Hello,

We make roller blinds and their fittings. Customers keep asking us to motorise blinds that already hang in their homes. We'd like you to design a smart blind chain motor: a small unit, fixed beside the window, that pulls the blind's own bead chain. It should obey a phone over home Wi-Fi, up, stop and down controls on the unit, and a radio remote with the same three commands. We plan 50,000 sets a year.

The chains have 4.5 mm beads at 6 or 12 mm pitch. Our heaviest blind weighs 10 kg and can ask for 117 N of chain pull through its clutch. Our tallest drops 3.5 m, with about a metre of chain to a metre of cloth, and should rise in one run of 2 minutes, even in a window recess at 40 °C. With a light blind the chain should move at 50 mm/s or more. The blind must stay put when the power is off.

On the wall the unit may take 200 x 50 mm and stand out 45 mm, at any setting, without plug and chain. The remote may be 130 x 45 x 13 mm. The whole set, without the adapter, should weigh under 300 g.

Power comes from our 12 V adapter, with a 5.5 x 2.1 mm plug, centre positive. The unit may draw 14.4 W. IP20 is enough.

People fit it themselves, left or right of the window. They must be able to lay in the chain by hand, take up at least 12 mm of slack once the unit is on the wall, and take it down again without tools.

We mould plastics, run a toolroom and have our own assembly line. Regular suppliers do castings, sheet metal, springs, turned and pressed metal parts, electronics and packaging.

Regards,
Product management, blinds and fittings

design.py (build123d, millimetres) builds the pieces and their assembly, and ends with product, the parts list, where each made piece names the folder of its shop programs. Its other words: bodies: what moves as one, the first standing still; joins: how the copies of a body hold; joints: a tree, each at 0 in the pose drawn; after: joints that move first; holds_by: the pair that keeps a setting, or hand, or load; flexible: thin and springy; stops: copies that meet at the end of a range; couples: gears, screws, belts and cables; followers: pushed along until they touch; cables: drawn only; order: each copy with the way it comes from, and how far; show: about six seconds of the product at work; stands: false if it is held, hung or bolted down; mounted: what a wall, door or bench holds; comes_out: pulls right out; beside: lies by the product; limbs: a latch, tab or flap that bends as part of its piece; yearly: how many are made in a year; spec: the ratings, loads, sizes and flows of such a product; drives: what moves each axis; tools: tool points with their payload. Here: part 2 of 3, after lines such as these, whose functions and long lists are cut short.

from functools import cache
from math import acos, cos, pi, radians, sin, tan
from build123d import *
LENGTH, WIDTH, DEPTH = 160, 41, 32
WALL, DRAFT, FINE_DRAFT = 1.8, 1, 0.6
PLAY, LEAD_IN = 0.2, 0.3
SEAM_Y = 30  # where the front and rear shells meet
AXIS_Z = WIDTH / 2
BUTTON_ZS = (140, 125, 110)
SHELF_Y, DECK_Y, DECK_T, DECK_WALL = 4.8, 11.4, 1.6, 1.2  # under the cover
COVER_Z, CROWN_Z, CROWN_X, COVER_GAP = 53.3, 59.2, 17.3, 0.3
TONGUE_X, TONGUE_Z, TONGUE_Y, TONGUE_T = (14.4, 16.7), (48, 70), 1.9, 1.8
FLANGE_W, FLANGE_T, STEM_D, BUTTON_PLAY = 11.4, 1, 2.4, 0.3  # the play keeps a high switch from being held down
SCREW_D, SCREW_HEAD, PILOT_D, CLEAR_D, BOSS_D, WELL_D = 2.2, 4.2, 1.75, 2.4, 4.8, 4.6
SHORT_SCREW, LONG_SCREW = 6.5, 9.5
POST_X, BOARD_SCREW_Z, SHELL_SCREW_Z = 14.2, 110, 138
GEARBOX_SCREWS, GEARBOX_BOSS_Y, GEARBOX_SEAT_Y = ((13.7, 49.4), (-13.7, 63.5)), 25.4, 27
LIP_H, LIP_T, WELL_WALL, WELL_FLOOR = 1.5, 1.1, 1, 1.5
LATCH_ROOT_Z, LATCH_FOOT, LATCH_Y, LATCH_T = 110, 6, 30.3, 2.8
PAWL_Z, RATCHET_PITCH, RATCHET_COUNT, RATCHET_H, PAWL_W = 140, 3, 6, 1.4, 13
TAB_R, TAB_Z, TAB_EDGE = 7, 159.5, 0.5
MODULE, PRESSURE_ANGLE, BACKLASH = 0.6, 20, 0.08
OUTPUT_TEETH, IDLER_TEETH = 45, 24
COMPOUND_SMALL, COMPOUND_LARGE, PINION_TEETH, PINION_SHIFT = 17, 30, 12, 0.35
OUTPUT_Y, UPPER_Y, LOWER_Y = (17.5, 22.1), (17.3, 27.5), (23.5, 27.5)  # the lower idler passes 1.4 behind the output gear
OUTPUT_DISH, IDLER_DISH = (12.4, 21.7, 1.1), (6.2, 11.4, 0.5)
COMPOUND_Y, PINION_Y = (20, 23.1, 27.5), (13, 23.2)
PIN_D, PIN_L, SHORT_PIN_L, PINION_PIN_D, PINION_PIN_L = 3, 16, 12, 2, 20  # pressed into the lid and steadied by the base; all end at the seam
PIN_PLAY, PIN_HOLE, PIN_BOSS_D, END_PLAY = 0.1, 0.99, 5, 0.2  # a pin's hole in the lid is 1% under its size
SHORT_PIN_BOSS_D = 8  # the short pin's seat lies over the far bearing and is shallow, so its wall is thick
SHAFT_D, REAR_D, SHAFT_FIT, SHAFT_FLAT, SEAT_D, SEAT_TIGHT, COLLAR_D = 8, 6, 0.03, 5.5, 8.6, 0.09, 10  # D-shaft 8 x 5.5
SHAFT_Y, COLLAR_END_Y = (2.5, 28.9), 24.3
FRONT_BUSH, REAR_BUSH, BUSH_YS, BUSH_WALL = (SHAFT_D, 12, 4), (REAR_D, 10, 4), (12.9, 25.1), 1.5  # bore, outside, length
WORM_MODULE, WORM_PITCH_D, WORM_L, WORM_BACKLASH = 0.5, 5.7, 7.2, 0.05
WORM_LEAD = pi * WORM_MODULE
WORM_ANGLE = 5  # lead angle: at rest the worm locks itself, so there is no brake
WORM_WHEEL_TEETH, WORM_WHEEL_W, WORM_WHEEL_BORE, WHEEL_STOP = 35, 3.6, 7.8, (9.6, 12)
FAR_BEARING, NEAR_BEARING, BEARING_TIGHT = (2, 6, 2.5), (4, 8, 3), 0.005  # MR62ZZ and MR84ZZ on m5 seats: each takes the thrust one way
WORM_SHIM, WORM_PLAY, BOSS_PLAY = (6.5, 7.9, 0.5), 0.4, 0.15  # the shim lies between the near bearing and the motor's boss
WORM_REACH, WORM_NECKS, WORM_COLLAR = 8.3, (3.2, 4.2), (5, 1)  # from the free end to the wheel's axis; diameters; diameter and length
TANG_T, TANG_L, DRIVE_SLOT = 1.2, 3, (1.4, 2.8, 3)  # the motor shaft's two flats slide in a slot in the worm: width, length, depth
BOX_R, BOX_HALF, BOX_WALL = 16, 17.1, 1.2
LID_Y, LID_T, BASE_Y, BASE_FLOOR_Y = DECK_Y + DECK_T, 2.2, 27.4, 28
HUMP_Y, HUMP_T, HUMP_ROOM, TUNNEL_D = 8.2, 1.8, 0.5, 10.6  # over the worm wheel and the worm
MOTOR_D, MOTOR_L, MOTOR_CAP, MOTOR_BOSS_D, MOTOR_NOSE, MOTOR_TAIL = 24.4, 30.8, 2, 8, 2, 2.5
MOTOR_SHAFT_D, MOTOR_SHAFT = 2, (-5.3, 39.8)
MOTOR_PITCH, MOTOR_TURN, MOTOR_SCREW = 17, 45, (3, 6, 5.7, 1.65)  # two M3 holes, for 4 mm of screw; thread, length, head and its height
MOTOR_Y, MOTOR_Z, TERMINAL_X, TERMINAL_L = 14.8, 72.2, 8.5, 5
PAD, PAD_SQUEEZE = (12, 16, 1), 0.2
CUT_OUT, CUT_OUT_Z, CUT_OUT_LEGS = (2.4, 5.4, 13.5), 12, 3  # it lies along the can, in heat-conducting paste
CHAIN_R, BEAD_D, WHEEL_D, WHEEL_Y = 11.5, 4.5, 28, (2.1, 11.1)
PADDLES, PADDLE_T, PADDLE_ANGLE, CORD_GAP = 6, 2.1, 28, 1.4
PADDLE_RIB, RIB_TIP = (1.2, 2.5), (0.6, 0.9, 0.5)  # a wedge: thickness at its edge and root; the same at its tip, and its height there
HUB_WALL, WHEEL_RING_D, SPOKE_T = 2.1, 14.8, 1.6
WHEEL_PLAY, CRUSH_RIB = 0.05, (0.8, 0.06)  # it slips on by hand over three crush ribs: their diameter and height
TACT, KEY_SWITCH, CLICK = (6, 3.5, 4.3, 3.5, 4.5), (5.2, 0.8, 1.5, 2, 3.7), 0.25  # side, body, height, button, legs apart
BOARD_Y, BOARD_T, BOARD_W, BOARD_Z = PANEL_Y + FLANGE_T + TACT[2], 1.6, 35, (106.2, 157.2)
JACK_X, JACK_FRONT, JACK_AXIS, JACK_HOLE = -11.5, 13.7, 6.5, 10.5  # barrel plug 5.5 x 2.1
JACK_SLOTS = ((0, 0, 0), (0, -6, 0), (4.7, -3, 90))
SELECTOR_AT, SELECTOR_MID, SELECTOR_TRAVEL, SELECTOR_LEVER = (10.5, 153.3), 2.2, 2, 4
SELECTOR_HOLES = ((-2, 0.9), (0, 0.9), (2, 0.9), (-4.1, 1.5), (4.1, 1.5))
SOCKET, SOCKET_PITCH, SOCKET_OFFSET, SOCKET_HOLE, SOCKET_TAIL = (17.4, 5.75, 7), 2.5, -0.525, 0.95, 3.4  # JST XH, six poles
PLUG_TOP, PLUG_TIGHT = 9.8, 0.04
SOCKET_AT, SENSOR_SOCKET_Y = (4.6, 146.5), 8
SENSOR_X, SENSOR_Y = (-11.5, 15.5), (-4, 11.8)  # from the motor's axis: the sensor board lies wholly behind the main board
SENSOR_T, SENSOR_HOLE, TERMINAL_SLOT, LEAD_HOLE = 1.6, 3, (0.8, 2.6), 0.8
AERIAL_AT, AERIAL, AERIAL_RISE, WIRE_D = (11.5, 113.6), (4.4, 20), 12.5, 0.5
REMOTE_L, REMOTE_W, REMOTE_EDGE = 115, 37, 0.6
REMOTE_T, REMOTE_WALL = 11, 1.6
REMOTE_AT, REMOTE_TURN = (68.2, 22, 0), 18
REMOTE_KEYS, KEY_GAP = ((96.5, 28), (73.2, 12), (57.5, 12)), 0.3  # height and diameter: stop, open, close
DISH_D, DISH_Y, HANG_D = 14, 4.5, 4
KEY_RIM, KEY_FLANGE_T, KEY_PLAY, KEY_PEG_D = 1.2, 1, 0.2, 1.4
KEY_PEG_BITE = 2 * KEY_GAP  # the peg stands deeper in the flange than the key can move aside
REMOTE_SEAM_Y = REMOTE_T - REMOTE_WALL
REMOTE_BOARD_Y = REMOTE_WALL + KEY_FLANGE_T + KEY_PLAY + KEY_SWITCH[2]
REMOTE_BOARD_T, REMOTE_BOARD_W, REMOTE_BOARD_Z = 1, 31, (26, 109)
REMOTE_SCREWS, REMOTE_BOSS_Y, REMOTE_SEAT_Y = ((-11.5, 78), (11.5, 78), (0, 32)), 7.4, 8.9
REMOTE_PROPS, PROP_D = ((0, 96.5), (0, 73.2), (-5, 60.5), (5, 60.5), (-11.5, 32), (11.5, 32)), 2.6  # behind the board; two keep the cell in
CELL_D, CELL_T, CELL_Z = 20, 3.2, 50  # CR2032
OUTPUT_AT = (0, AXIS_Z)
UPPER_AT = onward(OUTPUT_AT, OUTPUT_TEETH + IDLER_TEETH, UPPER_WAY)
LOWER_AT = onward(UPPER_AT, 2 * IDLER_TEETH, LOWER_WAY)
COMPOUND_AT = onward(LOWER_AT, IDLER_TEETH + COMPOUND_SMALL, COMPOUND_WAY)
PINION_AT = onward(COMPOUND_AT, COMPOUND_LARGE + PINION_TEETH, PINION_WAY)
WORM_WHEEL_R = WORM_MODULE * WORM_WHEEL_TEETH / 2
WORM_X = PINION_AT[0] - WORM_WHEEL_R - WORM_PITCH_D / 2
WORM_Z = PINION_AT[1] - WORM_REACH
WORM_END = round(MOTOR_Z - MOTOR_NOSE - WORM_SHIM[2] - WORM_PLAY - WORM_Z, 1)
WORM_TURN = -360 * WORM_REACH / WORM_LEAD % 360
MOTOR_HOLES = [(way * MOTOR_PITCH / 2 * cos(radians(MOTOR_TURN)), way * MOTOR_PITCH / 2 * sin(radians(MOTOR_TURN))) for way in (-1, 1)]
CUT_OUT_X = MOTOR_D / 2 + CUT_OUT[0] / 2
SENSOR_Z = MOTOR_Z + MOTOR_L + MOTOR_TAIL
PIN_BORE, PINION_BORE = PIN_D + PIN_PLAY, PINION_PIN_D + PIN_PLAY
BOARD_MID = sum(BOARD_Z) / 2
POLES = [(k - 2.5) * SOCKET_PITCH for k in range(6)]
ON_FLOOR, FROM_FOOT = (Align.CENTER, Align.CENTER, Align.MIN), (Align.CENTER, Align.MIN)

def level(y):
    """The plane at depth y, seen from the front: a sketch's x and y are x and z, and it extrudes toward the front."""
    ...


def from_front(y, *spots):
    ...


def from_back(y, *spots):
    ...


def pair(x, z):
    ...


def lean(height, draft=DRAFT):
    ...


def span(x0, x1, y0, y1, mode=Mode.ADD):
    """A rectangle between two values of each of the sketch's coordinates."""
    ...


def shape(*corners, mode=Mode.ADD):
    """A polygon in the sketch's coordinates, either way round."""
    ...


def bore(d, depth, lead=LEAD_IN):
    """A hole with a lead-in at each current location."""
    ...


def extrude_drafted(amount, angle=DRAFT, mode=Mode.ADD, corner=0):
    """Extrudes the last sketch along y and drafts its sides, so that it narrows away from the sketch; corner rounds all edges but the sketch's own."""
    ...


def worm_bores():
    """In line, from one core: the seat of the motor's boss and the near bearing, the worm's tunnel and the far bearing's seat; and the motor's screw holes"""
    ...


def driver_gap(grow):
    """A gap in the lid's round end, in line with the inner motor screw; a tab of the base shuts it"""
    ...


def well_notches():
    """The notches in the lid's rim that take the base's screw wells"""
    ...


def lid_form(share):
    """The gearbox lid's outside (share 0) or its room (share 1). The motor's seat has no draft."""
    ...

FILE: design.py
@cache
def make_gearbox_lid():  # the deep half of the gearbox: it carries the motor, both worm bearings and all pins
    floor, hump_floor, (_, bush_d, bush_l) = LID_Y + LID_T, HUMP_Y + HUMP_T, FRONT_BUSH
    thread_z, near_z = WORM_Z + WORM_REACH - WORM_L / 2 - 2 * PLAY, WORM_Z + WORM_END - NEAR_BEARING[2] - WORM_PLAY
    with BuildPart() as lid:
        add(lid_form(0))
        add(lid_form(1), mode=Mode.SUBTRACT)
        add(driver_gap(0), mode=Mode.SUBTRACT)
        with BuildSketch(Plane.XY.offset(MOTOR_Z)):  # the bosses of the worm's bearings
            with Locations((WORM_X, MOTOR_Y)):
                Circle(TUNNEL_D / 2)
                shape((0, 0), (TUNNEL_D / 2, 0), (TUNNEL_D / 2 + 0.1, hump_floor - MOTOR_Y), (0, hump_floor - MOTOR_Y))
        extrude(amount=near_z - MOTOR_Z)
        with BuildSketch(Plane.XY.offset(thread_z)):
            with Locations((WORM_X, MOTOR_Y)):
                Circle(FAR_BEARING[1] / 2 + BUSH_WALL)
        extrude(amount=WORM_Z - 0.5 - BOX_WALL - thread_z)
        for at, root, gear in ((UPPER_AT, floor, UPPER_Y[0]), (LOWER_AT, floor, LOWER_Y[0]), (PINION_AT, hump_floor, PINION_Y[0])):
            with BuildSketch(level(root)):  # a boss for each pin, which sets its gear's end play
                with Locations(at):
                    Circle(PIN_BOSS_D / 2 + lean(gear - root, FINE_DRAFT))
            extrude_drafted(root - gear + END_PLAY, FINE_DRAFT)
        with BuildSketch(level(hump_floor)):  # a ring keeps the worm wheel on its shoulder
            with Locations(PINION_AT):
                Circle(WHEEL_STOP[1] / 2)
                Circle(WHEEL_STOP[0] / 2, mode=Mode.SUBTRACT)
        extrude_drafted(hump_floor - PINION_Y[0] + 2 * END_PLAY)
        with BuildSketch(level(MOTOR_Y)):  # the tunnel is open toward the gears
            span(WORM_X - WORM_PITCH_D / 2 - WORM_MODULE - 2 * PLAY, PINION_AT[0], thread_z, near_z)
        extrude_drafted(MOTOR_Y - BASE_Y, -FINE_DRAFT, Mode.SUBTRACT)
        with BuildSketch(level(MOTOR_Y)):  # the short pin's boss arches over the tunnel
            with Locations(COMPOUND_AT):
                Circle(SHORT_PIN_BOSS_D / 2)
        extrude_drafted(MOTOR_Y - COMPOUND_Y[0] + END_PLAY, FINE_DRAFT)
        with BuildSketch(level(hump_floor + 1)):
            with Locations(PINION_AT):
                Circle(WORM_WHEEL_R + WORM_MODULE + HUMP_ROOM - 0.2)
                Circle(WHEEL_STOP[1] / 2 + 1, mode=Mode.SUBTRACT)
        extrude_drafted(hump_floor + 1 - COMPOUND_Y[0], -FINE_DRAFT, Mode.SUBTRACT)
        add(worm_bores(), mode=Mode.SUBTRACT)
        for at, d, foot, gear in ((UPPER_AT, PIN_D, SEAM_Y - PIN_L, UPPER_Y[0]), (LOWER_AT, PIN_D, SEAM_Y - PIN_L, LOWER_Y[0]),
                                  (COMPOUND_AT, PIN_D, SEAM_Y - SHORT_PIN_L, COMPOUND_Y[0]), (PINION_AT, PINION_PIN_D, SEAM_Y - PINION_PIN_L, PINION_Y[0])):
            with Locations(*from_back(gear - END_PLAY, at)):
                bore(d * PIN_HOLE, gear - END_PLAY - foot, 0.2)
        with BuildSketch(level(SEAM_Y - SHORT_PIN_L)):  # over the far bearing the floor of the short pin's hole is a ledge, and has no thin skin
            with Locations(COMPOUND_AT):
                Circle(PIN_D * PIN_HOLE / 2)
            span(WORM_X - PIN_D / 2, WORM_X + PIN_D / 2, 0, LENGTH, mode=Mode.INTERSECT)
        extrude(amount=SEAM_Y - SHORT_PIN_L - MOTOR_Y, mode=Mode.SUBTRACT)
        with BuildSketch(level(LID_Y)):  # the front bush's seat reaches through the deck
            with Locations(OUTPUT_AT):
                Circle(bush_d / 2 + BUSH_WALL)
        extrude_drafted(DECK_T)
        chamfer(lid.edges(Select.LAST).sort_by(Axis.Y)[0], LEAD_IN)
        with BuildSketch(level(floor)):
            with Locations(OUTPUT_AT):
                Circle(bush_d / 2 + BUSH_WALL)
        extrude_drafted(floor - BUSH_YS[0] - bush_l)
        with Locations(*from_back(BUSH_YS[0] + bush_l, OUTPUT_AT)):
            bore(bush_d - 0.06, bush_l)
            Hole(SHAFT_D / 2 + 0.4, bush_l + 2)
        with BuildSketch(level(floor)):  # screw bosses
            with Locations(*GEARBOX_SCREWS):
                Circle(BOSS_D / 2 + 0.2)
        extrude_drafted(floor - GEARBOX_BOSS_Y, FINE_DRAFT)
        add(well_notches(), mode=Mode.SUBTRACT)
        with Locations(*from_back(GEARBOX_BOSS_Y, *GEARBOX_SCREWS)):
            bore(PILOT_D + 0.05, SHORT_SCREW)
        with BuildSketch(level(LID_Y)):
            with Locations(*GEARBOX_SCREWS):
                Circle(CLEAR_D / 2)
        extrude_drafted(LID_Y - GEARBOX_BOSS_Y + SHORT_SCREW, mode=Mode.SUBTRACT)
    return lid.part


# Gears: each has its axis along z and its rear face at z = 0

def gear_outline(teeth, shift=0, module=MODULE):
    """Involute teeth with rounded roots, the first on +x; each is thinner by half the backlash."""
    angle, pitch, thin = radians(PRESSURE_ANGLE), module * teeth / 2, BACKLASH / 2
    base, tip, root = pitch * cos(angle), pitch + module * (1 + shift), pitch - module * (1.25 - shift)
    start = max(base, root + 0.22 * module)

    def half(r):
        roll = acos(min(base / r, 1))
        return (pi / 2 + 2 * shift * tan(angle)) / teeth - thin / (2 * pitch) + tan(angle) - angle - tan(roll) + roll

    def at(r, a):
        return r * cos(a), r * sin(a)

    radii = [start + (tip - start) * (k / 4) ** 1.5 for k in range(5)]
    with BuildSketch() as plan:
        with BuildLine():
            for k in range(teeth):
                middle, gap = 2 * pi * k / teeth, pi / teeth
                Spline(*[at(r, middle - half(r)) for r in radii])
                ThreePointArc(at(tip, middle - half(tip)), at(tip, middle), at(tip, middle + half(tip)))
                Spline(*[at(r, middle + half(r)) for r in radii[::-1]])
                ThreePointArc(at(start, middle + half(start)), at(root, middle + gap), at(start, middle + 2 * gap - half(start)))
        make_face()
    return plan.sketch


def dishes(width, hub, rim, depth):
    """The recess between hub and rim in both faces of a gear."""
    slope = depth * tan(radians(12))
    with BuildPart() as rings:
        with BuildSketch(Plane.XZ):
            for face, way in ((0, 1), (width, -1)):
                shape((hub / 2, face), (rim / 2, face), (rim / 2 - slope, face + way * depth), (hub / 2 + slope, face + way * depth))
        revolve(axis=Axis.Z)
    return rings.part


def spur_gear(teeth, width, hole, shift=0, dish=None):
    with BuildPart() as gear:
        extrude(gear_outline(teeth, shift), width)
        if dish:
            add(dishes(width, *dish), mode=Mode.SUBTRACT)
        Hole(hole / 2)
        chamfer(gear.edges().filter_by(GeomType.CIRCLE).filter_by(lambda edge: abs(edge.radius - hole / 2) < 0.001), LEAD_IN)
    return gear.part


def make_output_gear():
    return spur_gear(OUTPUT_TEETH, OUTPUT_Y[1] - OUTPUT_Y[0], SEAT_D, dish=OUTPUT_DISH)


def make_upper_idler():
    return spur_gear(IDLER_TEETH, UPPER_Y[1] - UPPER_Y[0], PIN_BORE, dish=IDLER_DISH)


def make_lower_idler():
    return spur_gear(IDLER_TEETH, LOWER_Y[1] - LOWER_Y[0], PIN_BORE, dish=IDLER_DISH)


def make_pinion():  # its teeth are cut down to a knurl under the worm wheel
    length = PINION_Y[1] - PINION_Y[0]
    with BuildPart() as pinion:
        add(spur_gear(PINION_TEETH, length, PINION_BORE, PINION_SHIFT))
        with BuildSketch(Plane.XY.offset(length)):
            Circle(WORM_WHEEL_R)
            Circle((WORM_WHEEL_BORE + SEAT_TIGHT) / 2, mode=Mode.SUBTRACT)
        extrude(amount=-WORM_WHEEL_W, mode=Mode.SUBTRACT)
    return pinion.part


def make_compound_gear():
    front, step, rear = COMPOUND_Y
    with BuildPart() as gear:
        extrude(gear_outline(COMPOUND_SMALL), rear - step)
        extrude(Pos(0, 0, rear - step) * gear_outline(COMPOUND_LARGE, -PINION_SHIFT), step - front)
        Hole(PIN_BORE / 2)
        chamfer(gear.edges().filter_by(GeomType.CIRCLE).filter_by(lambda edge: abs(edge.radius - PIN_BORE / 2) < 0.001), LEAD_IN)
    return gear.part


def make_worm_wheel():  # its middle plane is z = 0. The flanks are hobbed straight through, and bed in on the worm
    twist = WORM_WHEEL_W * tan(radians(WORM_ANGLE)) / WORM_WHEEL_R * 180 / pi
    rear = Location((0, 0, -WORM_WHEEL_W / 2), (0, 0, -twist / 2)) * gear_outline(WORM_WHEEL_TEETH, module=WORM_MODULE).face()
    with BuildPart() as wheel:
        add(Solid.extrude_linear_with_rotation(rear, (0, 0, -WORM_WHEEL_W / 2), (0, 0, WORM_WHEEL_W), twist))
        with Locations(Location((0, 0, -WORM_WHEEL_W / 2), (180, 0, 0))):
            bore(WORM_WHEEL_BORE, WORM_WHEEL_W, 0.2)
    return wheel.part


def worm_groove():
    """Radius of the worm's root, and the groove's width there."""
    depth = 1.25 * WORM_MODULE
    return WORM_PITCH_D / 2 - depth, WORM_LEAD / 2 + WORM_BACKLASH - 2 * depth * tan(radians(PRESSURE_ANGLE))


def worm_profile():
    """The worm's outline as (radius, z), from its free end to the motor."""
    far, near = (FAR_BEARING[0] + BEARING_TIGHT) / 2, (NEAR_BEARING[0] + BEARING_TIGHT) / 2
    (neck, waist), collar, tip = (d / 2 for d in WORM_NECKS), WORM_COLLAR[0] / 2, WORM_PITCH_D / 2 + WORM_MODULE
    z_far, z_start, z_stop, z_near = FAR_BEARING[2], WORM_REACH - WORM_L / 2, WORM_REACH + WORM_L / 2, WORM_END - NEAR_BEARING[2]
    return [(far - 0.2, 0), (far, 0.2), (far, z_far), (neck, z_far), (neck, z_start), (waist, z_start), (tip, z_start + 0.6), (tip, z_stop), (waist, z_stop),
            (waist, z_near - WORM_COLLAR[1]), (collar, z_near - WORM_COLLAR[1]), (collar, z_near), (near, z_near), (near, WORM_END - 0.2), (near - 0.2, WORM_END)]


def make_worm():  # single start, right-handed; its free end is z = 0
    (root, floor), tip = worm_groove(), WORM_PITCH_D / 2 + WORM_MODULE
    mouth = floor + 2 * (tip + 0.1 - root) * tan(radians(PRESSURE_ANGLE))
    with BuildPart() as turn:
        with BuildSketch(Plane.XZ):
            shape((root, -floor / 2), (tip + 0.1, -mouth / 2), (tip + 0.1, mouth / 2), (root, floor / 2))
        sweep(path=Wire(Edge.make_helix(WORM_LEAD, WORM_LEAD, root)), is_frenet=True)
    with BuildPart() as worm:
        with BuildSketch(Plane.XZ):
            shape((0, 0), *worm_profile(), (0, WORM_END))
        revolve(axis=Axis.Z)
        for k in range(int((WORM_REACH - WORM_L / 2 - mouth / 2) / WORM_LEAD), int((WORM_REACH + WORM_L / 2 + mouth / 2) / WORM_LEAD) + 1):
            add(Pos(0, 0, k * WORM_LEAD) * turn.part, mode=Mode.SUBTRACT)
        width, length, depth = DRIVE_SLOT
        with BuildSketch(Plane.XY.offset(WORM_END)):
            SlotOverall(length, width)
        extrude(amount=-depth, mode=Mode.SUBTRACT)
    return worm.part


def shaft_profile():
    """The output shaft's outline as (radius, z), from its rear end to its front end."""
    rear, journal, seat, collar = (REAR_D - SHAFT_FIT) / 2, (SHAFT_D - SHAFT_FIT) / 2, (SEAT_D + SEAT_TIGHT) / 2, COLLAR_D / 2
    z_collar, z_seat, z_journal, z_end = (SHAFT_Y[1] - y for y in (COLLAR_END_Y, OUTPUT_Y[1], OUTPUT_Y[0] + 0.1, SHAFT_Y[0]))
    return [(rear - LEAD_IN, 0), (rear, LEAD_IN), (rear, z_collar), (collar, z_collar), (collar, z_seat), (seat, z_seat),
            (seat, z_journal - 0.6), (journal, z_journal), (journal, z_end - 0.5), (journal - 0.5, z_end)]


def make_output_shaft():  # the gear's seat is knurled
    profile = shaft_profile()
    with BuildPart() as shaft:
        with BuildSketch(Plane.XZ):
            shape((0, 0), *profile, (0, profile[-1][1]))
        revolve(axis=Axis.Z)
        with BuildSketch(Plane.XY.offset(SHAFT_Y[1] - WHEEL_Y[1])):
            span(-SHAFT_D, SHAFT_D, SHAFT_FLAT - SHAFT_D / 2, SHAFT_D)
        extrude(amount=WHEEL_Y[1], mode=Mode.SUBTRACT)
    return shaft.part


def d_outline(grow):
    """The section of the output shaft's D-end."""
    with BuildSketch() as plan:
        Circle((SHAFT_D - SHAFT_FIT) / 2 + grow)
        span(-SHAFT_D, SHAFT_D, SHAFT_FLAT - SHAFT_D / 2 + grow, SHAFT_D, mode=Mode.SUBTRACT)
    return plan.sketch


@cache
def make_chain_wheel():  # its middle plane is y = 0
    half, drum, tip = (WHEEL_Y[1] - WHEEL_Y[0]) / 2, CHAIN_R - BEAD_D / 2, WHEEL_D / 2
    face, flare = PADDLE_T - half, tan(radians(PADDLE_ANGLE / 2))
    with BuildPart() as paddle:
        with BuildSketch(level(-half)):
            shape(*[(r, side * r * flare) for r, side in ((drum - 1, -1), (tip, -1), (tip, 1), (drum - 1, 1))])
            Circle(tip, mode=Mode.INTERSECT)
        extrude(amount=-PADDLE_T)
        rib = (*PADDLE_RIB, -face - CORD_GAP / 2)
        for r, (edge, root, height) in ((drum - 1, rib), (CHAIN_R + 0.6, rib), (tip - 0.2, RIB_TIP)):  # the rib that stands between two beads
            with BuildSketch(Plane.YZ.offset(r)):
                shape((face, -root / 2), (face + height, -edge / 2), (face + height, edge / 2), (face, root / 2))
        loft(ruled=True)
    with BuildSketch() as spoked:
        Circle(drum)
        Circle(WHEEL_RING_D / 2, mode=Mode.SUBTRACT)
        add(d_outline(HUB_WALL))
        with PolarLocations(0, PADDLES // 2):
            Rectangle(WHEEL_RING_D + 1, SPOKE_T)
    with BuildPart() as wheel:
        for way in (-1, 1):
            with BuildSketch(level(0)):
                add(spoked.sketch)
            extrude_drafted(way * half, FINE_DRAFT)
        for k in range(2 * PADDLES):  # front and rear paddles take turns, so that the mould opens straight
            add(Rot(0, k * 180 / PADDLES, 0) * Rot(180 * (k % 2), 0, 0) * paddle.part)
        with BuildSketch(level(0)):
            add(d_outline(WHEEL_PLAY / 2))
        extrude(amount=half, both=True, mode=Mode.SUBTRACT)
        chamfer(wheel.faces().filter_by(Axis.Y).sort_by(Axis.Y)[-1].inner_wires().sort_by_distance((0, half, 0))[0].edges(), LEAD_IN)
        with BuildSketch(level(-half)):
            rib_d, rib_h = CRUSH_RIB
            with PolarLocations((SHAFT_D - SHAFT_FIT + WHEEL_PLAY + rib_d) / 2 - rib_h, 2, 210, 240):
                Circle(rib_d / 2)
            with Locations((0, SHAFT_FLAT - SHAFT_D / 2 + (WHEEL_PLAY + rib_d) / 2 - rib_h)):
                Circle(rib_d / 2)
        extrude(amount=-half)
    return wheel.part


def make_motor_pad():
    with BuildPart() as pad:
        with BuildSketch():
            RectangleRounded(PAD[0], PAD[1], 1)
        extrude(amount=PAD[2])
    return pad.part


# Boards: the side with the tall parts is +z, and faces away from the front

def on_board(x, z, middle=BOARD_MID):
    """A place of the product, in the coordinates of a board that is seen from behind."""
    return -x, z - middle


JACK_ON_BOARD = on_board(JACK_X, BOARD_Z[1] - JACK_FRONT)


def make_main_board():
    with BuildPart() as board:
        with BuildSketch():
            RectangleRounded(BOARD_W, BOARD_Z[1] - BOARD_Z[0], 1)
            with Locations(*[on_board(*at) for z in (BOARD_SCREW_Z, SHELL_SCREW_Z) for at in pair(POST_X, z)]):
                Circle(CLEAR_D / 2, mode=Mode.SUBTRACT)
            with Locations(Location(JACK_ON_BOARD, 180)), Locations(*[Location((x, y), turn) for x, y, turn in JACK_SLOTS]):
                SlotOverall(3, 1, mode=Mode.SUBTRACT)
            for x, d in SELECTOR_HOLES:
                with Locations(on_board(*SELECTOR_AT)), Locations((x, 0)):
                    Circle(d / 2, mode=Mode.SUBTRACT)
            with Locations(on_board(*SOCKET_AT)), Locations(*[(x, 0) for x in POLES]):
                Circle(SOCKET_HOLE / 2, mode=Mode.SUBTRACT)
            with Locations(on_board(*AERIAL_AT)):
                Circle(LEAD_HOLE / 2, mode=Mode.SUBTRACT)
        extrude(amount=BOARD_T)
    return board.part


def make_sensor_board():
    with BuildPart() as board:
        with BuildSketch():
            with Locations((sum(SENSOR_X) / 2, sum(SENSOR_Y) / 2)):
                RectangleRounded(SENSOR_X[1] - SENSOR_X[0], SENSOR_Y[1] - SENSOR_Y[0], 1.5)
            with Locations((CUT_OUT_X, 0)), GridLocations(0, CUT_OUT_LEGS, 1, 2):
                Circle(LEAD_HOLE / 2, mode=Mode.SUBTRACT)
            Circle(SENSOR_HOLE / 2, mode=Mode.SUBTRACT)
            with Locations(*pair(TERMINAL_X, 0)):
                SlotOverall(*TERMINAL_SLOT[::-1], rotation=90, mode=Mode.SUBTRACT)
            with Locations(*[(x, SENSOR_SOCKET_Y) for x in POLES]):
                Circle(SOCKET_HOLE / 2, mode=Mode.SUBTRACT)
        extrude(amount=SENSOR_T)
    return board.part


def make_remote_board():  # its origin lies at the remote's foot
    with BuildPart() as board:
        with BuildSketch():
            with Locations((0, sum(REMOTE_BOARD_Z) / 2)):
                RectangleRounded(REMOTE_BOARD_W, REMOTE_BOARD_Z[1] - REMOTE_BOARD_Z[0], 13)
            with Locations(*REMOTE_SCREWS):
                Circle(BOSS_D / 2 + PLAY, mode=Mode.SUBTRACT)
        extrude(amount=REMOTE_BOARD_T)
    return board.part


# Remote

def remote_outline(inset):
    with BuildSketch() as plan:
        with Locations((0, REMOTE_L / 2)):
            SlotOverall(REMOTE_L - 2 * inset, REMOTE_W - 2 * inset, rotation=90)
    return plan.sketch


def key_peg(d):
    """Where a peg keeps a key from turning, from the key's middle."""
    reach = d / 2 + KEY_RIM + KEY_PEG_D / 2 - KEY_PEG_BITE
    return reach * cos(radians(45)), -reach * sin(radians(45))


def hang_funnel(grow):
    """The dish that runs into the hanging hole; grown, the wall round it."""
    with BuildPart() as funnel:
        with BuildSketch(Plane.XY.offset(REMOTE_W / 2)):
            with BuildLine():
                mouth, throat = (DISH_D / 2 + grow / 3, grow * 0.9), (HANG_D / 2 + grow, DISH_Y + grow / 3)
                RadiusArc(mouth, throat, 8 - grow)
                Polyline(throat, (throat[0] + (-0.1 if grow else 0.1), REMOTE_SEAM_Y), (0, REMOTE_SEAM_Y), (0, mouth[1]), mouth)
            make_face()
        revolve(axis=Axis((0, 0, REMOTE_W / 2), (0, 1, 0)))
    return funnel.part


@cache
def make_remote_front():
    with BuildPart() as front:
        with BuildSketch(level(REMOTE_SEAM_Y)):
            add(remote_outline(0))
        extrude_drafted(REMOTE_SEAM_Y)
        fillet(front.faces().sort_by(Axis.Y)[0].edges(), REMOTE_EDGE)
        with BuildSketch(level(REMOTE_SEAM_Y)):
            add(remote_outline(REMOTE_WALL))
        extrude_drafted(REMOTE_SEAM_Y - REMOTE_WALL, mode=Mode.SUBTRACT, corner=REMOTE_WALL / 2)
        add(hang_funnel(REMOTE_WALL))
        add(hang_funnel(0), mode=Mode.SUBTRACT)
        with BuildSketch(level(REMOTE_WALL)):
            for z, d in REMOTE_KEYS:
                with Locations((0, z)):
                    Circle(d / 2 + KEY_GAP)
        extrude_drafted(REMOTE_WALL, mode=Mode.SUBTRACT)
        with BuildSketch(level(REMOTE_WALL)):
            for z, d in REMOTE_KEYS:
                with Locations((0, z)), Locations(key_peg(d)):
                    Circle(KEY_PEG_D / 2)
        extrude_drafted(-KEY_FLANGE_T - KEY_PLAY - CLICK)
        with BuildSketch(level(REMOTE_WALL)):  # the bosses locate the board, which lies on their ribs
            with Locations(*REMOTE_SCREWS):
                Circle(BOSS_D / 2)
        extrude_drafted(REMOTE_WALL - REMOTE_BOSS_Y)
        with BuildSketch(level(REMOTE_WALL)):
            with Locations(*REMOTE_SCREWS):
                Rectangle(BOSS_D + 2, 1)
                Rectangle(1, BOSS_D + 2)
        extrude_drafted(REMOTE_WALL - REMOTE_BOARD_Y, FINE_DRAFT)
        with Locations(*from_back(REMOTE_BOSS_Y, *REMOTE_SCREWS)):
            bore(PILOT_D, REMOTE_BOSS_Y - 1.3)
    return front.part


@cache
def make_remote_back():
    with BuildPart() as back:
        with BuildSketch(level(REMOTE_SEAM_Y)):
            add(remote_outline(0))
        extrude_drafted(-REMOTE_WALL)
        fillet(back.faces().sort_by(Axis.Y)[-1].edges(), REMOTE_EDGE)
        with BuildSketch(level(REMOTE_SEAM_Y)):
            add(remote_outline(REMOTE_WALL + 0.1))
            add(remote_outline(REMOTE_WALL + 0.1 + LIP_T), mode=Mode.SUBTRACT)
        extrude_drafted(LIP_H, 2)
        with BuildSketch(level(REMOTE_SEAM_Y)):
            with Locations(*REMOTE_PROPS):
                Circle(PROP_D / 2)
        extrude_drafted(REMOTE_SEAM_Y - REMOTE_BOARD_Y - REMOTE_BOARD_T)
        with BuildSketch(level(REMOTE_SEAM_Y)):
            with Locations(*REMOTE_SCREWS):
                Circle(WELL_D / 2 + WELL_WALL + 0.2)
        extrude_drafted(REMOTE_SEAM_Y - REMOTE_BOSS_Y)
        with BuildSketch(level(REMOTE_SEAT_Y)):
            with Locations(*REMOTE_SCREWS):
                Circle(WELL_D / 2)
        extrude_drafted(REMOTE_SEAT_Y - REMOTE_T, -DRAFT, Mode.SUBTRACT)
        with Locations(*from_back(REMOTE_SEAT_Y, *REMOTE_SCREWS)):
            bore(CLEAR_D, 2, 0.1)
        with Locations(*from_back(REMOTE_T, (0, REMOTE_W / 2))):
            bore(HANG_D + 2 * PLAY, REMOTE_WALL, 0.6)
    return back.part


@cache
def remote_key(d):
    rear = REMOTE_WALL + KEY_FLANGE_T
    with BuildPart() as key:
        with BuildSketch(level(rear)):
            Circle(d / 2 + KEY_RIM)
            with Locations(key_peg(d)):
                Circle(KEY_PEG_D / 2 + PLAY, mode=Mode.SUBTRACT)
        extrude(amount=KEY_FLANGE_T)
        with BuildSketch(level(REMOTE_WALL)):
            Circle(d / 2)
        extrude_drafted(REMOTE_WALL)
        fillet(key.faces().sort_by(Axis.Y)[0].edges(), 0.2)
        with BuildSketch(level(rear)):  # cored round its stem
            Circle(d / 2 - REMOTE_WALL)
        extrude_drafted(KEY_FLANGE_T, 10, Mode.SUBTRACT)
        with BuildSketch(level(REMOTE_WALL)):
            Circle(STEM_D / 2)
        extrude_drafted(-KEY_FLANGE_T)
    return key.part


def make_stop_key():
    return remote_key(REMOTE_KEYS[0][1])


def make_small_key():
    return remote_key(REMOTE_KEYS[1][1])


# Bought parts

def make_motor_can():  # its face is z = 0, and its shaft points to -z
    with BuildPart() as can:
        Cylinder(MOTOR_D / 2, MOTOR_L - MOTOR_CAP, align=ON_FLOOR)
        fillet(can.edges().sort_by(Axis.Z)[0], 0.9)
        Cylinder(MOTOR_D / 2 - 0.5, MOTOR_L, align=ON_FLOOR)
        with Locations((0, 0, -MOTOR_NOSE)):
            Cylinder(MOTOR_BOSS_D / 2, MOTOR_NOSE + MOTOR_L + MOTOR_TAIL, align=ON_FLOOR)
        chamfer(can.edges().sort_by(Axis.Z)[0], LEAD_IN)
        with Locations(*[(x, 0, MOTOR_L) for x in (-TERMINAL_X, TERMINAL_X)]):
            Box(0.4, 2, TERMINAL_L, align=ON_FLOOR)
        Hole(MOTOR_SHAFT_D / 2 + 0.02)
        with Locations(*MOTOR_HOLES):
            Cylinder(MOTOR_SCREW[0] / 2, 4.5, align=ON_FLOOR, mode=Mode.SUBTRACT)
    return can.part


def make_motor_shaft():
    with BuildPart() as shaft:
        with Locations((0, 0, MOTOR_SHAFT[0])):
            Cylinder(MOTOR_SHAFT_D / 2, MOTOR_SHAFT[1] - MOTOR_SHAFT[0], align=ON_FLOOR)
        chamfer(shaft.edges().filter_by(GeomType.CIRCLE), LEAD_IN)
        with Locations(*[(0, side * (TANG_T + MOTOR_SHAFT_D) / 2, MOTOR_SHAFT[0]) for side in (-1, 1)]):
            Box(MOTOR_SHAFT_D, MOTOR_SHAFT_D, TANG_L, align=ON_FLOOR, mode=Mode.SUBTRACT)
    return shaft.part


def inner_ring(hole, outside, width):
    return ring(hole, hole + (outside - hole) * 0.3, width, 0.1)


def outer_ring(hole, outside, width):  # with the balls and both shields
    with BuildPart() as part:
        add(ring(hole + (outside - hole) * 0.3 + 0.04, outside, width, 0.1))
        with Locations((0, 0, 0), (0, 0, width)):
            Cylinder(outside / 2 - 0.55, 0.4, mode=Mode.SUBTRACT)
    return part.part


def make_cut_out():  # in the motor's coordinates
    with BuildPart() as cut_out:
        with BuildSketch(Plane.XY.offset(CUT_OUT_Z)):
            with Locations((CUT_OUT_X, 0)):
                RectangleRounded(*CUT_OUT[:2], 0.8)
        extrude(amount=CUT_OUT[2])
        with Locations((CUT_OUT_X, 0, CUT_OUT_Z)), GridLocations(0, CUT_OUT_LEGS, 1, 2):
            Cylinder(LEAD_HOLE / 2 - 0.05, MOTOR_L + TERMINAL_L - CUT_OUT_Z, align=ON_FLOOR)
    return cut_out.part


def make_aerial():
    d, length = AERIAL
    with BuildPart() as aerial:
        with BuildSketch(Plane.XZ.offset(WIRE_D)):
            with Locations((0, AERIAL_RISE)):
                Circle(d / 2)
                Circle(d / 2 - WIRE_D, mode=Mode.SUBTRACT)
        extrude(amount=-length)
        with Locations((0, 0, -BOARD_T - 1)):
            Cylinder(WIRE_D / 2, BOARD_T + 1 + AERIAL_RISE - (d - WIRE_D) / 2, align=ON_FLOOR)
    return aerial.part


@cache
def ring(hole, outside, height, edge=0):
    """Bushes, shims, bearing rings and magnet."""
    with BuildPart() as part:
        Cylinder(outside / 2, height, align=ON_FLOOR)
        Hole(hole / 2)
        if edge:
            chamfer(part.edges().filter_by(GeomType.CIRCLE), edge)
    return part.part


@cache
def dowel_pin(d, length):
    with BuildPart() as pin:
        Cylinder(d / 2, length, align=ON_FLOOR)
        chamfer(pin.edges().filter_by(GeomType.CIRCLE), 0.2)
    return pin.part


@cache
def make_tapping_screw(length):
    with BuildPart() as screw:
        with BuildSketch(Plane.XZ):
            shape((0, -length), (0.2, -length), (SCREW_D / 2, 0.8 * SCREW_D - length), (SCREW_D / 2, 0), (SCREW_HEAD / 2, 0), (SCREW_HEAD / 2, 1), (1.4, 1.8), (0, 1.8))
        revolve(axis=Axis.Z)
        with BuildSketch(Plane.XY.offset(1.8)):
            Rectangle(2.2, 0.5)
            Rectangle(0.5, 2.2)
        extrude(amount=-1, mode=Mode.SUBTRACT)
    return screw.part


@cache
def make_motor_screw():
    d, length, head, height = MOTOR_SCREW
    with BuildPart() as screw:
        with BuildSketch(Plane.XZ):
            with BuildLine():
                Polyline((1.15, height), (0, height), (0, -length), (d / 2 - LEAD_IN, -length), (d / 2, LEAD_IN - length), (d / 2, 0), (head / 2, 0), (head / 2, 0.25))
                RadiusArc((1.15, height), (head / 2, 0.25), 3)
            make_face()
        revolve(axis=Axis.Z)
        with BuildSketch(Plane.XY.offset(height)):
            RegularPolygon(1, 6, major_radius=False)
        extrude(amount=-1.1, mode=Mode.SUBTRACT)
    return screw.part


@cache
def countersunk_screw(d, length, head, point):
    with BuildPart() as screw:
        with BuildSketch(Plane.XZ):
            shape((0, -length), (d / 2 - min(point, d / 2 - 0.15), -length), (d / 2, point - length), (d / 2, (d - head) / 2), (head / 2, 0), (0, 0))
        revolve(axis=Axis.Z)
        with BuildSketch():
            RegularPolygon(1, 6, major_radius=False)
        extrude(amount=-1.3, mode=Mode.SUBTRACT)
    return screw.part


@cache
def switch_body(side, body, height, button, legs):
    with BuildPart() as switch:
        Box(side, side, body, align=ON_FLOOR)
        with GridLocations(side + 1, legs, 2, 2):
            Box(1.4, 0.7, 0.3, align=ON_FLOOR)
        with Locations((0, 0, body - 0.3 - CLICK)):
            Cylinder(button / 2 + 0.1, height, align=ON_FLOOR, mode=Mode.SUBTRACT)
    return switch.part


@cache
def switch_button(side, body, height, button, legs):
    with BuildPart() as plunger:
        with Locations((0, 0, body - 0.3)):
            Cylinder(button / 2, height - body + 0.3, align=ON_FLOOR)
    return plunger.part


def make_power_socket():  # the centre pin's terminal is the origin, and the plug enters from -y
    with BuildPart() as socket:
        with BuildSketch(Plane.XZ.offset(JACK_FRONT)):
            Rectangle(9, 11, align=FROM_FOOT)
        extrude(amount=-3.5)
        with BuildSketch(Plane.XZ.offset(JACK_FRONT)):
            Rectangle(9, JACK_AXIS, align=FROM_FOOT)
            with Locations((0, JACK_AXIS)):
                Circle(4)
        extrude(amount=-14.5)
        with BuildSketch(Plane.XZ.offset(JACK_FRONT)):
            with Locations((0, JACK_AXIS)):
                Circle(3.2)
                Circle(1, mode=Mode.SUBTRACT)
        extrude(amount=-9.5, mode=Mode.SUBTRACT)
        with Locations(*[Location((x, y, -1), (0, 0, turn)) for x, y, turn in JACK_SLOTS]):
            Box(2.4, 0.5, 5)
    return socket.part

def make_selector_body():  # its lever points to -y
    with BuildPart() as body:
        Box(8.6, 4.5, 2 * SELECTOR_MID, align=ON_FLOOR)
        with Locations((0, -2.25, SELECTOR_MID)):
            Box(2 + SELECTOR_TRAVEL, 2, 1.7, mode=Mode.SUBTRACT)
        for x, d in SELECTOR_HOLES:
            with Locations((x, 0, -1)):
                Box(0.4, 0.7 * d, 4)
    return body.part


def make_selector_lever():
    with BuildPart() as lever:
        with Locations((-SELECTOR_TRAVEL / 2, -1.3, SELECTOR_MID)):
            Box(2, SELECTOR_LEVER + 0.95, 1.5, align=(Align.CENTER, Align.MAX, Align.CENTER))
    return lever.part


@cache
def make_harness_socket():
    length, width, height = SOCKET
    with BuildPart() as socket:
        with Locations((0, SOCKET_OFFSET)):
            Box(length, width, height, align=ON_FLOOR)
        with BuildSketch(Plane((0, SOCKET_OFFSET, height))):
            Rectangle(length - 1.6, width - 1.6)
            span(-3, 3, 0, width)  # keyway
        extrude(amount=2 - height, mode=Mode.SUBTRACT)
        with Locations(*[(x, 0, -SOCKET_TAIL) for x in POLES]):
            Box(0.64, 0.64, SOCKET_TAIL, align=ON_FLOOR)
    return socket.part


@cache
def make_harness_plug():
    length, width, height = SOCKET
    with BuildPart() as plug:
        with BuildSketch(Plane((0, SOCKET_OFFSET, 2))):
            Rectangle(length - 1.6 + PLUG_TIGHT, width - 1.6 + PLUG_TIGHT)
            span(-2.8, 2.8, 0, width / 2)  # key
        extrude(amount=height - 2)
        with Locations((0, SOCKET_OFFSET, height)):
            Box(length, width, PLUG_TOP - height, align=ON_FLOOR)
    return plug.part


def make_cell():  # its minus pole lies on z = 0
    with BuildPart() as cell:
        Cylinder(8.8, 0.3, align=ON_FLOOR)
        with Locations((0, 0, 0.3)):
            Cylinder(CELL_D / 2, CELL_T - 0.3, align=ON_FLOOR)
        fillet(cell.edges().sort_by(Axis.Z)[-1], 0.4)
    return cell.part


def make_cell_clip():  # the cell slides in from +y
    half, top, strip = CELL_D / 2 + 0.3, CELL_T + 0.4, 0.25
    with BuildPart() as clip:
        with BuildSketch(Plane.XZ):
            span(-half - strip, half + strip, 0, top + strip)
            span(-half - 1.3, half + 1.3, 0, strip)
            span(-half, half, 0, top, mode=Mode.SUBTRACT)
        extrude(amount=2.5, both=True)
        with BuildSketch(Plane.YZ):  # back stop and contact finger
            span(-half - strip, 0, top, top + strip)
            span(-half - strip, -half, 0.8, top)
            shape((2.5, top), (6.5, CELL_T - 0.3), (8, top), (8, top + strip), (6.5, CELL_T - 0.3 + strip), (2.5, top + strip))
        extrude(amount=3, both=True)
    return clip.part


# Places

def gear_place(at, y, turn=0):
    """On the axis at, with its z = 0 at depth y and its z toward the front."""
    return from_front(y, at)[0] * Rot(0, 0, turn)


MOTOR = Location((WORM_X, MOTOR_Y, MOTOR_Z))
SENSOR = Location((WORM_X, MOTOR_Y, SENSOR_Z))
WORM = Location((WORM_X, MOTOR_Y, WORM_Z), (0, 0, WORM_TURN))
NEAR = WORM * Pos(0, 0, WORM_END - NEAR_BEARING[2])
SENSOR_SOCKET = SENSOR * Location((0, SENSOR_SOCKET_Y, SENSOR_T), (0, 0, 180))
BOARD = from_back(BOARD_Y, (0, BOARD_MID))[0]
BOARD_SOCKET = BOARD * Pos(*on_board(*SOCKET_AT), BOARD_T)
SELECTOR = BOARD * Location((*on_board(*SELECTOR_AT), BOARD_T), (0, 0, 180))
REMOTE = Location(REMOTE_AT, (0, 0, REMOTE_TURN))
CELL = REMOTE * from_back(REMOTE_BOARD_Y + REMOTE_BOARD_T, (0, CELL_Z))[0]
SWITCHES = from_front(BOARD_Y, *[(0, z) for z in BUTTON_ZS])
KEY_SWITCHES = [REMOTE * place for place in from_front(REMOTE_BOARD_Y, *[(0, z) for z, _ in REMOTE_KEYS])]


def point(place, x=0, y=0, z=0):
    return [round(v, 3) for v in (place * Pos(x, y, z)).position]


def heading(place, x, y, z):
    return [round(v, 4) for v in (place * Pos(x, y, z)).position - place.position]


def copies(name, count):
    return [f"{name}-{k + 1}" for k in range(count)]


def made(folder, material, finish):
    return {"folder": folder, "material": material, "finish": finish}


def bought(name, material, finish, grams):
    return {"bought": name, "material": material, "finish": finish, "grams": grams}


def gear_joint(name, at):
    return {"name": name, "type": "hinge", "on": "drive", "moves": name, "at": [at[0], MOTOR_Y, at[1]], "axis": FRONT}


def put(names, way, travel):
    return {"put": names.split(", ") if isinstance(names, str) else names, "from": way, "travel": travel}


FRONT, BACK, UP, DOWN = [0, -1, 0], [0, 1, 0], [0, 0, 1], [0, 0, -1]
REMOTE_FRONT, REMOTE_BACK = heading(REMOTE, *FRONT), heading(REMOTE, *BACK)
WHITE, GREY, BLACK = "#f1f1f3 plastic", "#cdcdd1 plastic", "black plastic"
MOTOR_NAME = "brushed DC motor 370 with two flats on its shaft and a rear shaft, 12 V, 12300 rpm, 17 mN m at 2 A, stall 70 mN m at 7.7 A"
FAR_NAME, NEAR_NAME = "ball bearing MR62ZZ, 2 x 6 x 2.5", "ball bearing MR84ZZ, 4 x 8 x 3"
TACT_NAME, KEY_NAME = "tactile switch PTS645, 6 x 6, 4.3 high, 1.6 N", "tactile switch SKQG, 5.2 x 5.2, 1.5 high, 1.6 N"
SELECTOR_NAME = "slide switch SPDT, 8.6 x 4.4, 2 mm travel, lever 4, right angle"
BUTTONS = list(zip(("up", "stop", "down"), ("Arrow button-1", "Stop button-1", "Arrow button-2"), copies("Tactile switch button", 3), copies("Tactile switch body", 3), SWITCHES))
KEYS = list(zip(("remote stop", "remote open", "remote close"), ("Stop key-1", "Small key-1", "Small key-2"), copies("Key switch button", 3), copies("Key switch body", 3), KEY_SWITCHES))
BUTTON_STROKE, KEY_STROKE = BUTTON_PLAY + CLICK, KEY_PLAY + CLICK
PRESSES = [(*row, BUTTON_STROKE, "Front shell-1") for row in BUTTONS] + [(*row, KEY_STROKE, "Remote front-1") for row in KEYS]
REMOTE_FIXED = ["Remote front-1", "Remote back-1", "Remote board-1", "Coin cell-1", "Cell clip-1", *copies("Key switch body", 3), *copies("Remote screw", 3)]
TONGUE_BEND, LATCH_BEND, COVER_TRAVEL, MOUNT_TRAVEL = 4, 3.2, 71, 125

product = {
    "name": "Smart blind chain motor with remote",
    "yearly": 50000,
    "pieces": {
        "Front shell": made("front_shell", "ABS", WHITE),
        "Rear shell": made("rear_shell", "ABS", WHITE),
        "Wheel cover": made("wheel_cover", "ABS", WHITE),
        "Arrow button": made("arrow_button", "ABS", WHITE),
        "Stop button": made("stop_button", "ABS", WHITE),
        "Light pipe": made("light_pipe", "PC", "clear"),
        "Wall bracket": made("wall_bracket", "PC-ABS", "#b9b9bc plastic"),
        "Chain wheel": made("chain_wheel", "PA6-GF30", "#e4e4e2 plastic"),
        "Gearbox base": made("gearbox_base", "PA6-GF30", "#2e2e30 plastic"),
        "Gearbox lid": made("gearbox_lid", "PA6-GF30", "#2e2e30 plastic"),
        "Worm": made("worm", "alloy steel 42CrMo4", "steel"),
        "Worm wheel": made("worm_wheel", "phosphor bronze", "bronze"),
        "Pinion": made("pinion", "sintered steel", "steel"),
        "Compound gear": made("compound_gear", "sintered steel", "steel"),
        "Lower idler": made("lower_idler", "sintered steel", "blackened steel"),
        "Upper idler": made("upper_idler", "sintered steel", "steel"),
        "Output gear": made("output_gear", "sintered steel", "steel"),
        "Output shaft": made("output_shaft", "steel C45", "steel"),
        "Motor pad": made("motor_pad", "rubber NBR", "black rubber"),
        "Main board": made("main_board", "FR4", "green plastic"),
        "Sensor board": made("sensor_board", "FR4", "green plastic"),
        "Remote front": made("remote_front", "ABS", GREY),
        "Remote back": made("remote_back", "ABS", GREY),
        "Stop key": made("stop_key", "ABS", GREY),
        "Small key": made("small_key", "ABS", GREY),
        "Remote board": made("remote_board", "FR4", "green plastic"),
        "Motor can": {**bought(MOTOR_NAME, "steel", "zinc steel", 50),
                      "threads": [{"male": False, "d": 3, "pitch": 0.5, "from": [x, y, 0], "to": [x, y, 4]} for x, y in MOTOR_HOLES]},
        "Motor shaft": bought(MOTOR_NAME, "steel", "steel", 1.1),
        "Encoder magnet": bought("ring magnet 6 x 2 x 3, magnetised across, neodymium", "neodymium magnet", "nickel", 0.57),
        "Thermal cut-out": bought("bimetal thermal cut-out for motors, 70 C, opens when hot, resets itself, 12 V 4 A", "steel", "zinc steel", 0.7),
        "Far bearing inner ring": bought(FAR_NAME, "bearing steel", "steel", 0.09),
        "Far bearing outer ring": bought(FAR_NAME, "bearing steel", "steel", 0.25),
        "Near bearing inner ring": bought(NEAR_NAME, "bearing steel", "steel", 0.19),
        "Near bearing outer ring": bought(NEAR_NAME, "bearing steel", "steel", 0.37),
        "Bearing shim": bought("shim ring 6.5 x 7.9 x 0.5, steel", "steel strip, cold rolled", "steel", 0.06),
        "Front bush": bought("sintered bronze bush 8 x 12 x 4", "sintered bronze SINT-A50, oil-soaked", "bronze, brass-coloured", 1.6),
        "Rear bush": bought("sintered bronze bush 6 x 10 x 4", "sintered bronze SINT-A50, oil-soaked", "bronze, brass-coloured", 1.3),
        "Front shim": bought("shim ring 8 x 14 x 0.5, steel, DIN 988", "steel strip, cold rolled", "steel", 0.41),
        "Rear shim": bought("shim ring 6 x 12 x 0.5, steel, DIN 988", "steel strip, cold rolled", "steel", 0.33),
        "Gear pin": bought("hardened dowel pin 3 m6 x 16, steel, ISO 8734", "hardened steel, 60 HRC", "ground steel", 0.89),
        "Short pin": bought("hardened dowel pin 3 m6 x 12, steel, ISO 8734", "hardened steel, 60 HRC", "ground steel", 0.66),
        "Pinion pin": bought("hardened dowel pin 2 m6 x 20, steel, ISO 8734", "hardened steel, 60 HRC", "ground steel", 0.49),
        "Aerial": bought("helical spring aerial 433 MHz, 4.4 x 20, to solder", "phosphor bronze", "nickel", 0.4),
        "Tactile switch body": bought(TACT_NAME, "pa6", BLACK, 0.25),
        "Tactile switch button": bought(TACT_NAME, "pom", "grey plastic", 0.03),
        "Key switch body": bought(KEY_NAME, "pa6", BLACK, 0.06),
        "Key switch button": bought(KEY_NAME, "brass", "brass", 0.02),
        "Power socket": bought("DC barrel socket 5.5 x 2.1, for boards, 24 V 2.5 A", "pbt", BLACK, 1.65),
        "Slide switch body": bought(SELECTOR_NAME, "zinc steel", "zinc steel", 0.37),
        "Slide switch lever": bought(SELECTOR_NAME, "pom", BLACK, 0.04),
        "Harness socket": bought("board header JST B6B-XH-A, 6 poles, keyed, 3 A", "pa6", "#eeeadc plastic", 0.6),
        "Harness plug": bought("crimp plug JST XHP-6, 6 poles, keyed, 3 A", "pa6", "white plastic", 0.5),
        "Coin cell": bought("lithium coin cell CR2032, 3 V, 0.22 Ah", "nickel steel can with filling", "steel", 2.95),
        "Cell clip": {**bought("coin cell retainer clip 20 mm, surface mount", "phosphor bronze", "nickel", 0.55), "flexible": True},
        "Motor screw": {"bought": "ISO7380 M3x6"},  # with a locking patch
        "Shell screw": {"bought": "TAPPING 2.2x9.5"},
        "Gearbox screw": {"bought": "TAPPING 2.2x6.5"},
        "Board screw": {"bought": "TAPPING 2.2x6.5"},
        "Remote screw": {"bought": "TAPPING 2.2x6.5"},
        "Wall screw": {"bought": "WOOD 3.5x25"},
    },
    "bodies": {
        "drive": ["Front shell-1", "Rear shell-1", "Light pipe-1", "Gearbox base-1", "Gearbox lid-1", "Motor can-1", "Thermal cut-out-1", "Sensor board-1", "Main board-1",
                  "Far bearing outer ring-1", "Near bearing outer ring-1", "Bearing shim-1", "Front bush-1", "Rear bush-1", "Front shim-1", "Rear shim-1", "Short pin-1", "Pinion pin-1",
                  "Power socket-1", "Slide switch body-1", "Aerial-1", *copies("Shell screw", 4), *copies("Gear pin", 2), *copies("Tactile switch body", 3),
                  *[copy for name in ("Gearbox screw", "Motor screw", "Board screw", "Motor pad", "Harness socket", "Harness plug") for copy in copies(name, 2)],
                  *REMOTE_FIXED],  # the remote is a thing apart, and is joined to the drive only by radio
        "bracket": ["Wall bracket-1", *copies("Wall screw", 2)],
        "chain wheel": ["Output shaft-1", "Output gear-1", "Chain wheel-1"],
        "upper idler": ["Upper idler-1"],
        "lower idler": ["Lower idler-1"],
        "compound gear": ["Compound gear-1"],
        "worm wheel": ["Pinion-1", "Worm wheel-1"],
        "rotor": ["Motor shaft-1", "Worm-1", "Far bearing inner ring-1", "Near bearing inner ring-1", "Encoder magnet-1"],
        "cover": ["Wheel cover-1"],
        "chain side": ["Slide switch lever-1"],
        **{name: [cap] for name, cap, *_ in PRESSES},
        **{f"{name} switch": [plunger] for name, _, plunger, *_ in PRESSES},
    },
    # Light pipe, bushes and pins are also shut in at both ends, and don't rely on their fit. The chain wheel sits on its crush ribs and is changed
    # by hand: the flat drives it and the cover keeps it on. The harness plugs hold by their friction locks
    "joins": [
        ["Light pipe-1", "Front shell-1", "press"], ["Front bush-1", "Gearbox lid-1", "press"], ["Rear bush-1", "Gearbox base-1", "press"],
        *[[pin, "Gearbox lid-1", "press"] for pin in ("Short pin-1", "Pinion pin-1", *copies("Gear pin", 2))],
        ["Output gear-1", "Output shaft-1", "press"], ["Worm wheel-1", "Pinion-1", "press"],
        ["Far bearing inner ring-1", "Worm-1", "press"], ["Near bearing inner ring-1", "Worm-1", "press"],
        ["Encoder magnet-1", "Motor shaft-1", "glue"], ["Sensor board-1", "Motor can-1", "solder"], ["Thermal cut-out-1", "Sensor board-1", "solder"],
        ["Motor pad-1", "Front shell-1", "glue"], ["Motor pad-2", "Rear shell-1", "glue"],
        *[[part, "Main board-1", "solder"] for part in ("Power socket-1", "Slide switch body-1", "Harness socket-1", "Aerial-1", *copies("Tactile switch body", 3))],
        ["Harness socket-2", "Sensor board-1", "solder"], ["Harness plug-1", "Harness socket-1", "press"], ["Harness plug-2", "Harness socket-2", "press"],
        *[[part, "Remote board-1", "solder"] for part in ("Cell clip-1", *copies("Key switch body", 3))],
    ],
    "joints": [
        # The bracket stands and the drive slides on it. The ratchet sets the first 15 mm; the rest is the way on and off
        {"name": "mount", "type": "slide", "on": "drive", "moves": "bracket", "at": [0, DEPTH, PAWL_Z], "axis": UP, "range": [0, MOUNT_TRAVEL],
         "comes_out": True, "after": {"release": LATCH_BEND}, "holds_by": ["Wall bracket-1", "Rear shell-1"]},
        gear_joint("chain wheel", OUTPUT_AT), gear_joint("upper idler", UPPER_AT), gear_joint("lower idler", LOWER_AT),
        gear_joint("compound gear", COMPOUND_AT), gear_joint("worm wheel", PINION_AT),
        {"name": "rotor", "type": "hinge", "on": "drive", "moves": "rotor", "at": point(MOTOR), "axis": UP},
        {"name": "cover", "type": "slide", "on": "drive", "moves": "cover", "at": [0, SHELF_Y, COVER_Z], "axis": DOWN, "range": [0, COVER_TRAVEL],
         "comes_out": True, "after": {"left detent": TONGUE_BEND, "right detent": TONGUE_BEND}, "holds_by": ["Wheel cover-1", "Front shell-1"]},
        {"name": "chain side", "type": "slide", "on": "drive", "moves": "chain side", "at": point(SELECTOR, z=SELECTOR_MID), "axis": heading(SELECTOR, 1, 0, 0),
         "range": [0, SELECTOR_TRAVEL], "holds_by": ["Slide switch lever-1", "Slide switch body-1"]},
        *[{"name": name + part, "type": "slide", "on": "drive", "moves": name + part, "at": point(place), "axis": heading(place, *DOWN), "range": [0, travel]}
          for name, *_, place, stroke, _ in PRESSES for part, travel in (("", stroke), (" switch", CLICK))],
    ],
    "limbs": [  # leaves that bend along their length, and have no hinge
        {"name": "release", "of": "Wall bracket-1", "box": [[-TAB_R - 0.5, SEAM_Y - 2, LATCH_ROOT_Z + 0.5], [TAB_R + 0.5, LATCH_Y + LATCH_T + 0.5, TAB_Z + TAB_R + 1]],
         "at": [0, LATCH_Y + LATCH_T / 2, LATCH_ROOT_Z + 0.5], "axis": [-1, 0, 0], "range": [0, LATCH_BEND]},
        *[{"name": name, "of": "Wheel cover-1", "box": [[x - PLAY, 0.5, COVER_Z + 2.3], [x + TONGUE_X[1] - TONGUE_X[0] + PLAY, SHELF_Y, TONGUE_Z[1] + 1]],
           "at": [x, TONGUE_Y + TONGUE_T / 2, COVER_Z + 2.3], "axis": [-1, 0, 0], "range": [0, TONGUE_BEND]}
          for name, x in (("left detent", -TONGUE_X[1]), ("right detent", TONGUE_X[0]))],
    ],
    "stops": [
        {"joint": "mount", "at": 0, "between": ["Rear shell-1", "Wall bracket-1"]},
        {"joint": "cover", "at": 0, "between": ["Wheel cover-1", "Front shell-1"]},
        *[{"joint": name, "at": 0, "between": [cap, case]} for name, cap, *_, case in PRESSES],
        *[{"joint": f"{name} switch", "at": CLICK, "between": [plunger, body]} for name, _, plunger, body, *_ in PRESSES],
    ],
    "followers": [{"joint": f"{name} switch", "between": [plunger, cap], "toward": -1} for name, cap, plunger, *_ in PRESSES],
    "couples": [
        {"follows": "upper idler", "drive": "chain wheel", "ratio": -OUTPUT_TEETH / IDLER_TEETH, "between": ["Upper idler-1", "Output gear-1"]},
        {"follows": "lower idler", "drive": "upper idler", "ratio": -1, "between": ["Lower idler-1", "Upper idler-1"]},
        {"follows": "compound gear", "drive": "lower idler", "ratio": -IDLER_TEETH / COMPOUND_SMALL, "between": ["Compound gear-1", "Lower idler-1"]},
        {"follows": "worm wheel", "drive": "compound gear", "ratio": -COMPOUND_LARGE / PINION_TEETH, "between": ["Pinion-1", "Compound gear-1"]},
        {"follows": "rotor", "drive": "worm wheel", "ratio": WORM_WHEEL_TEETH, "between": ["Worm-1", "Worm wheel-1"]},
    ],
    # With a friction of 0.08: 17 mN m x 232 x 0.50 (worm, which locks at rest) x 0.87 (four spur meshes) x 0.83 (pins and bushes) = 1.42 N m.
    # The bridge's limit of 2.55 A gives 22 mN m and the peak. The speed is that without load, after the drop in diode and bridge.
    # Under load the controller chops, so that the adapter gives 1.2 A at most: at the rated torque the wheel makes 16 rpm, and 30 once run in.
    # Rated load is for runs of 2 minutes; the cut-out on the can opens the motor's lead at 70 C, whatever the controller does.
    "drives": [{"joint": "chain wheel", "by": ["Motor can-1", "Motor shaft-1"], "rated": 1.35, "peak": 1.85, "speed": 300, "brake": False}],
    # The blind pulls through its own clutch and bead chain, which aren't drawn; its weight is put on the wheel's pitch circle
    "tools": [{"on": "Chain wheel-1", "at": [CHAIN_R, sum(WHEEL_Y) / 2, AXIS_Z], "payload_kg": 10}],
    # 12 V, 2 A: from the wall adapter to the power socket, through a resettable fuse and a diode, to the H-bridge and the converter.
    # 3.3 V, 0.5 A: from the step-down converter to the Wi-Fi controller, the 433.92 MHz receiver, the lamp and the Hall sensors.
    # 3 V, 12 mA while a key is held: from the remote's coin cell to its encoder and transmitter.
    # Motor: from the H-bridge over poles 5 and 6 of the harness (22 AWG, 3 A) to the sensor board, and through the thermal cut-out to its terminals.
    # Encoder: two Hall signals, 3.3 V and ground over poles 1 to 4, to two inputs of the controller.
    # Buttons and chain-side switch: on the main board, to inputs of the controller; stop switches the bridge off. There is no brake or fan.
    "cables": [{"d": 1.3, "finish": f"{colour} plastic", "through": [
        ["drive", point(SENSOR_SOCKET, x, 0, PLUG_TOP), UP],
        ["drive", point(SENSOR_SOCKET, x, 0, PLUG_TOP + 9), UP],
        ["drive", point(BOARD_SOCKET, x, -5, PLUG_TOP + 5), UP],
        ["drive", point(BOARD_SOCKET, x, 0, PLUG_TOP), FRONT]]} for x, colour in zip(POLES, ("yellow", "green", "blue", "black", "white", "red"))],
    "order": [
        {"put": ["Wall bracket-1"]}, put(copies("Wall screw", 2), FRONT, 35),
        {"group": "gearmotor", "steps": [
            {"put": ["Gearbox lid-1"]}, put("Front bush-1", BACK, 20),
            {"group": "worm", "steps": [{"put": ["Worm-1"]}, put("Far bearing inner ring-1, Far bearing outer ring-1", DOWN, 8),
                                        put("Near bearing inner ring-1, Near bearing outer ring-1", UP, 8)]},
            put("@worm", UP, 25), put("Bearing shim-1", UP, 8),
            {"group": "sensor", "steps": [{"put": ["Sensor board-1"]}, put("Harness socket-2", UP, 10), put("Thermal cut-out-1", DOWN, 10)]},
            {"group": "motor", "steps": [{"put": ["Motor can-1", "Motor shaft-1"]}, put("@sensor", UP, 30), put("Encoder magnet-1", UP, 10)]},
            put("@motor", UP, 20), put("Motor screw-1", DOWN, 70), {"put": ["Motor screw-2"], "path": [[0, 0, -7], [0, 15, 0]]},
            put(["Short pin-1", "Pinion pin-1", "Front shim-1", *copies("Gear pin", 2)], BACK, 30),
            {"group": "worm wheel", "steps": [{"put": ["Pinion-1"]}, put("Worm wheel-1", FRONT, 10)]},
            put("@worm wheel", BACK, 20),
            {"group": "output", "steps": [{"put": ["Output shaft-1"]}, put("Output gear-1", FRONT, 25)]},
            put("@output", BACK, 30), put("Upper idler-1", BACK, 20), put("Compound gear-1", BACK, 20), put("Lower idler-1", BACK, 20), put("Rear shim-1", BACK, 10),
            {"group": "base", "steps": [{"put": ["Gearbox base-1"]}, put("Rear bush-1", FRONT, 15)]},
            put("@base", BACK, 15), put(copies("Gearbox screw", 2), BACK, 12)]},
        {"group": "board", "steps": [
            {"put": ["Main board-1"]}, *[put([body, plunger], FRONT, 8) for _, _, plunger, body, _ in BUTTONS],
            put("Power socket-1, Harness socket-1, Aerial-1", BACK, 10), put("Slide switch body-1, Slide switch lever-1", BACK, 10)]},
        {"group": "back", "steps": [{"put": ["Rear shell-1"]}, put("Motor pad-2", FRONT, 25)]},
        {"group": "drive", "steps": [
            {"put": ["Front shell-1"]}, put("Light pipe-1, Arrow button-1, Stop button-1, Arrow button-2, Motor pad-1", BACK, 35),
            {"put": ["@board"], "path": [[0, 0, -2], [0, 35, 0]]}, put(copies("Board screw", 2), BACK, 30), put("@gearmotor", BACK, 35), put("Harness plug-1", BACK, 25),
            {"put": ["Harness plug-2"], "path": [[0, 0, 6.5], [0, 15, 0]]},
            put("@back", BACK, 25), put(copies("Shell screw", 4), BACK, 35), put("Chain wheel-1", FRONT, 15), put("Wheel cover-1", DOWN, COVER_TRAVEL)]},
        put("@drive", DOWN, MOUNT_TRAVEL),
        {"group": "transmitter", "steps": [
            {"put": ["Remote board-1"]}, *[put([body, plunger], REMOTE_FRONT, 8) for _, _, plunger, body, _ in KEYS], put("Cell clip-1", REMOTE_BACK, 8)]},
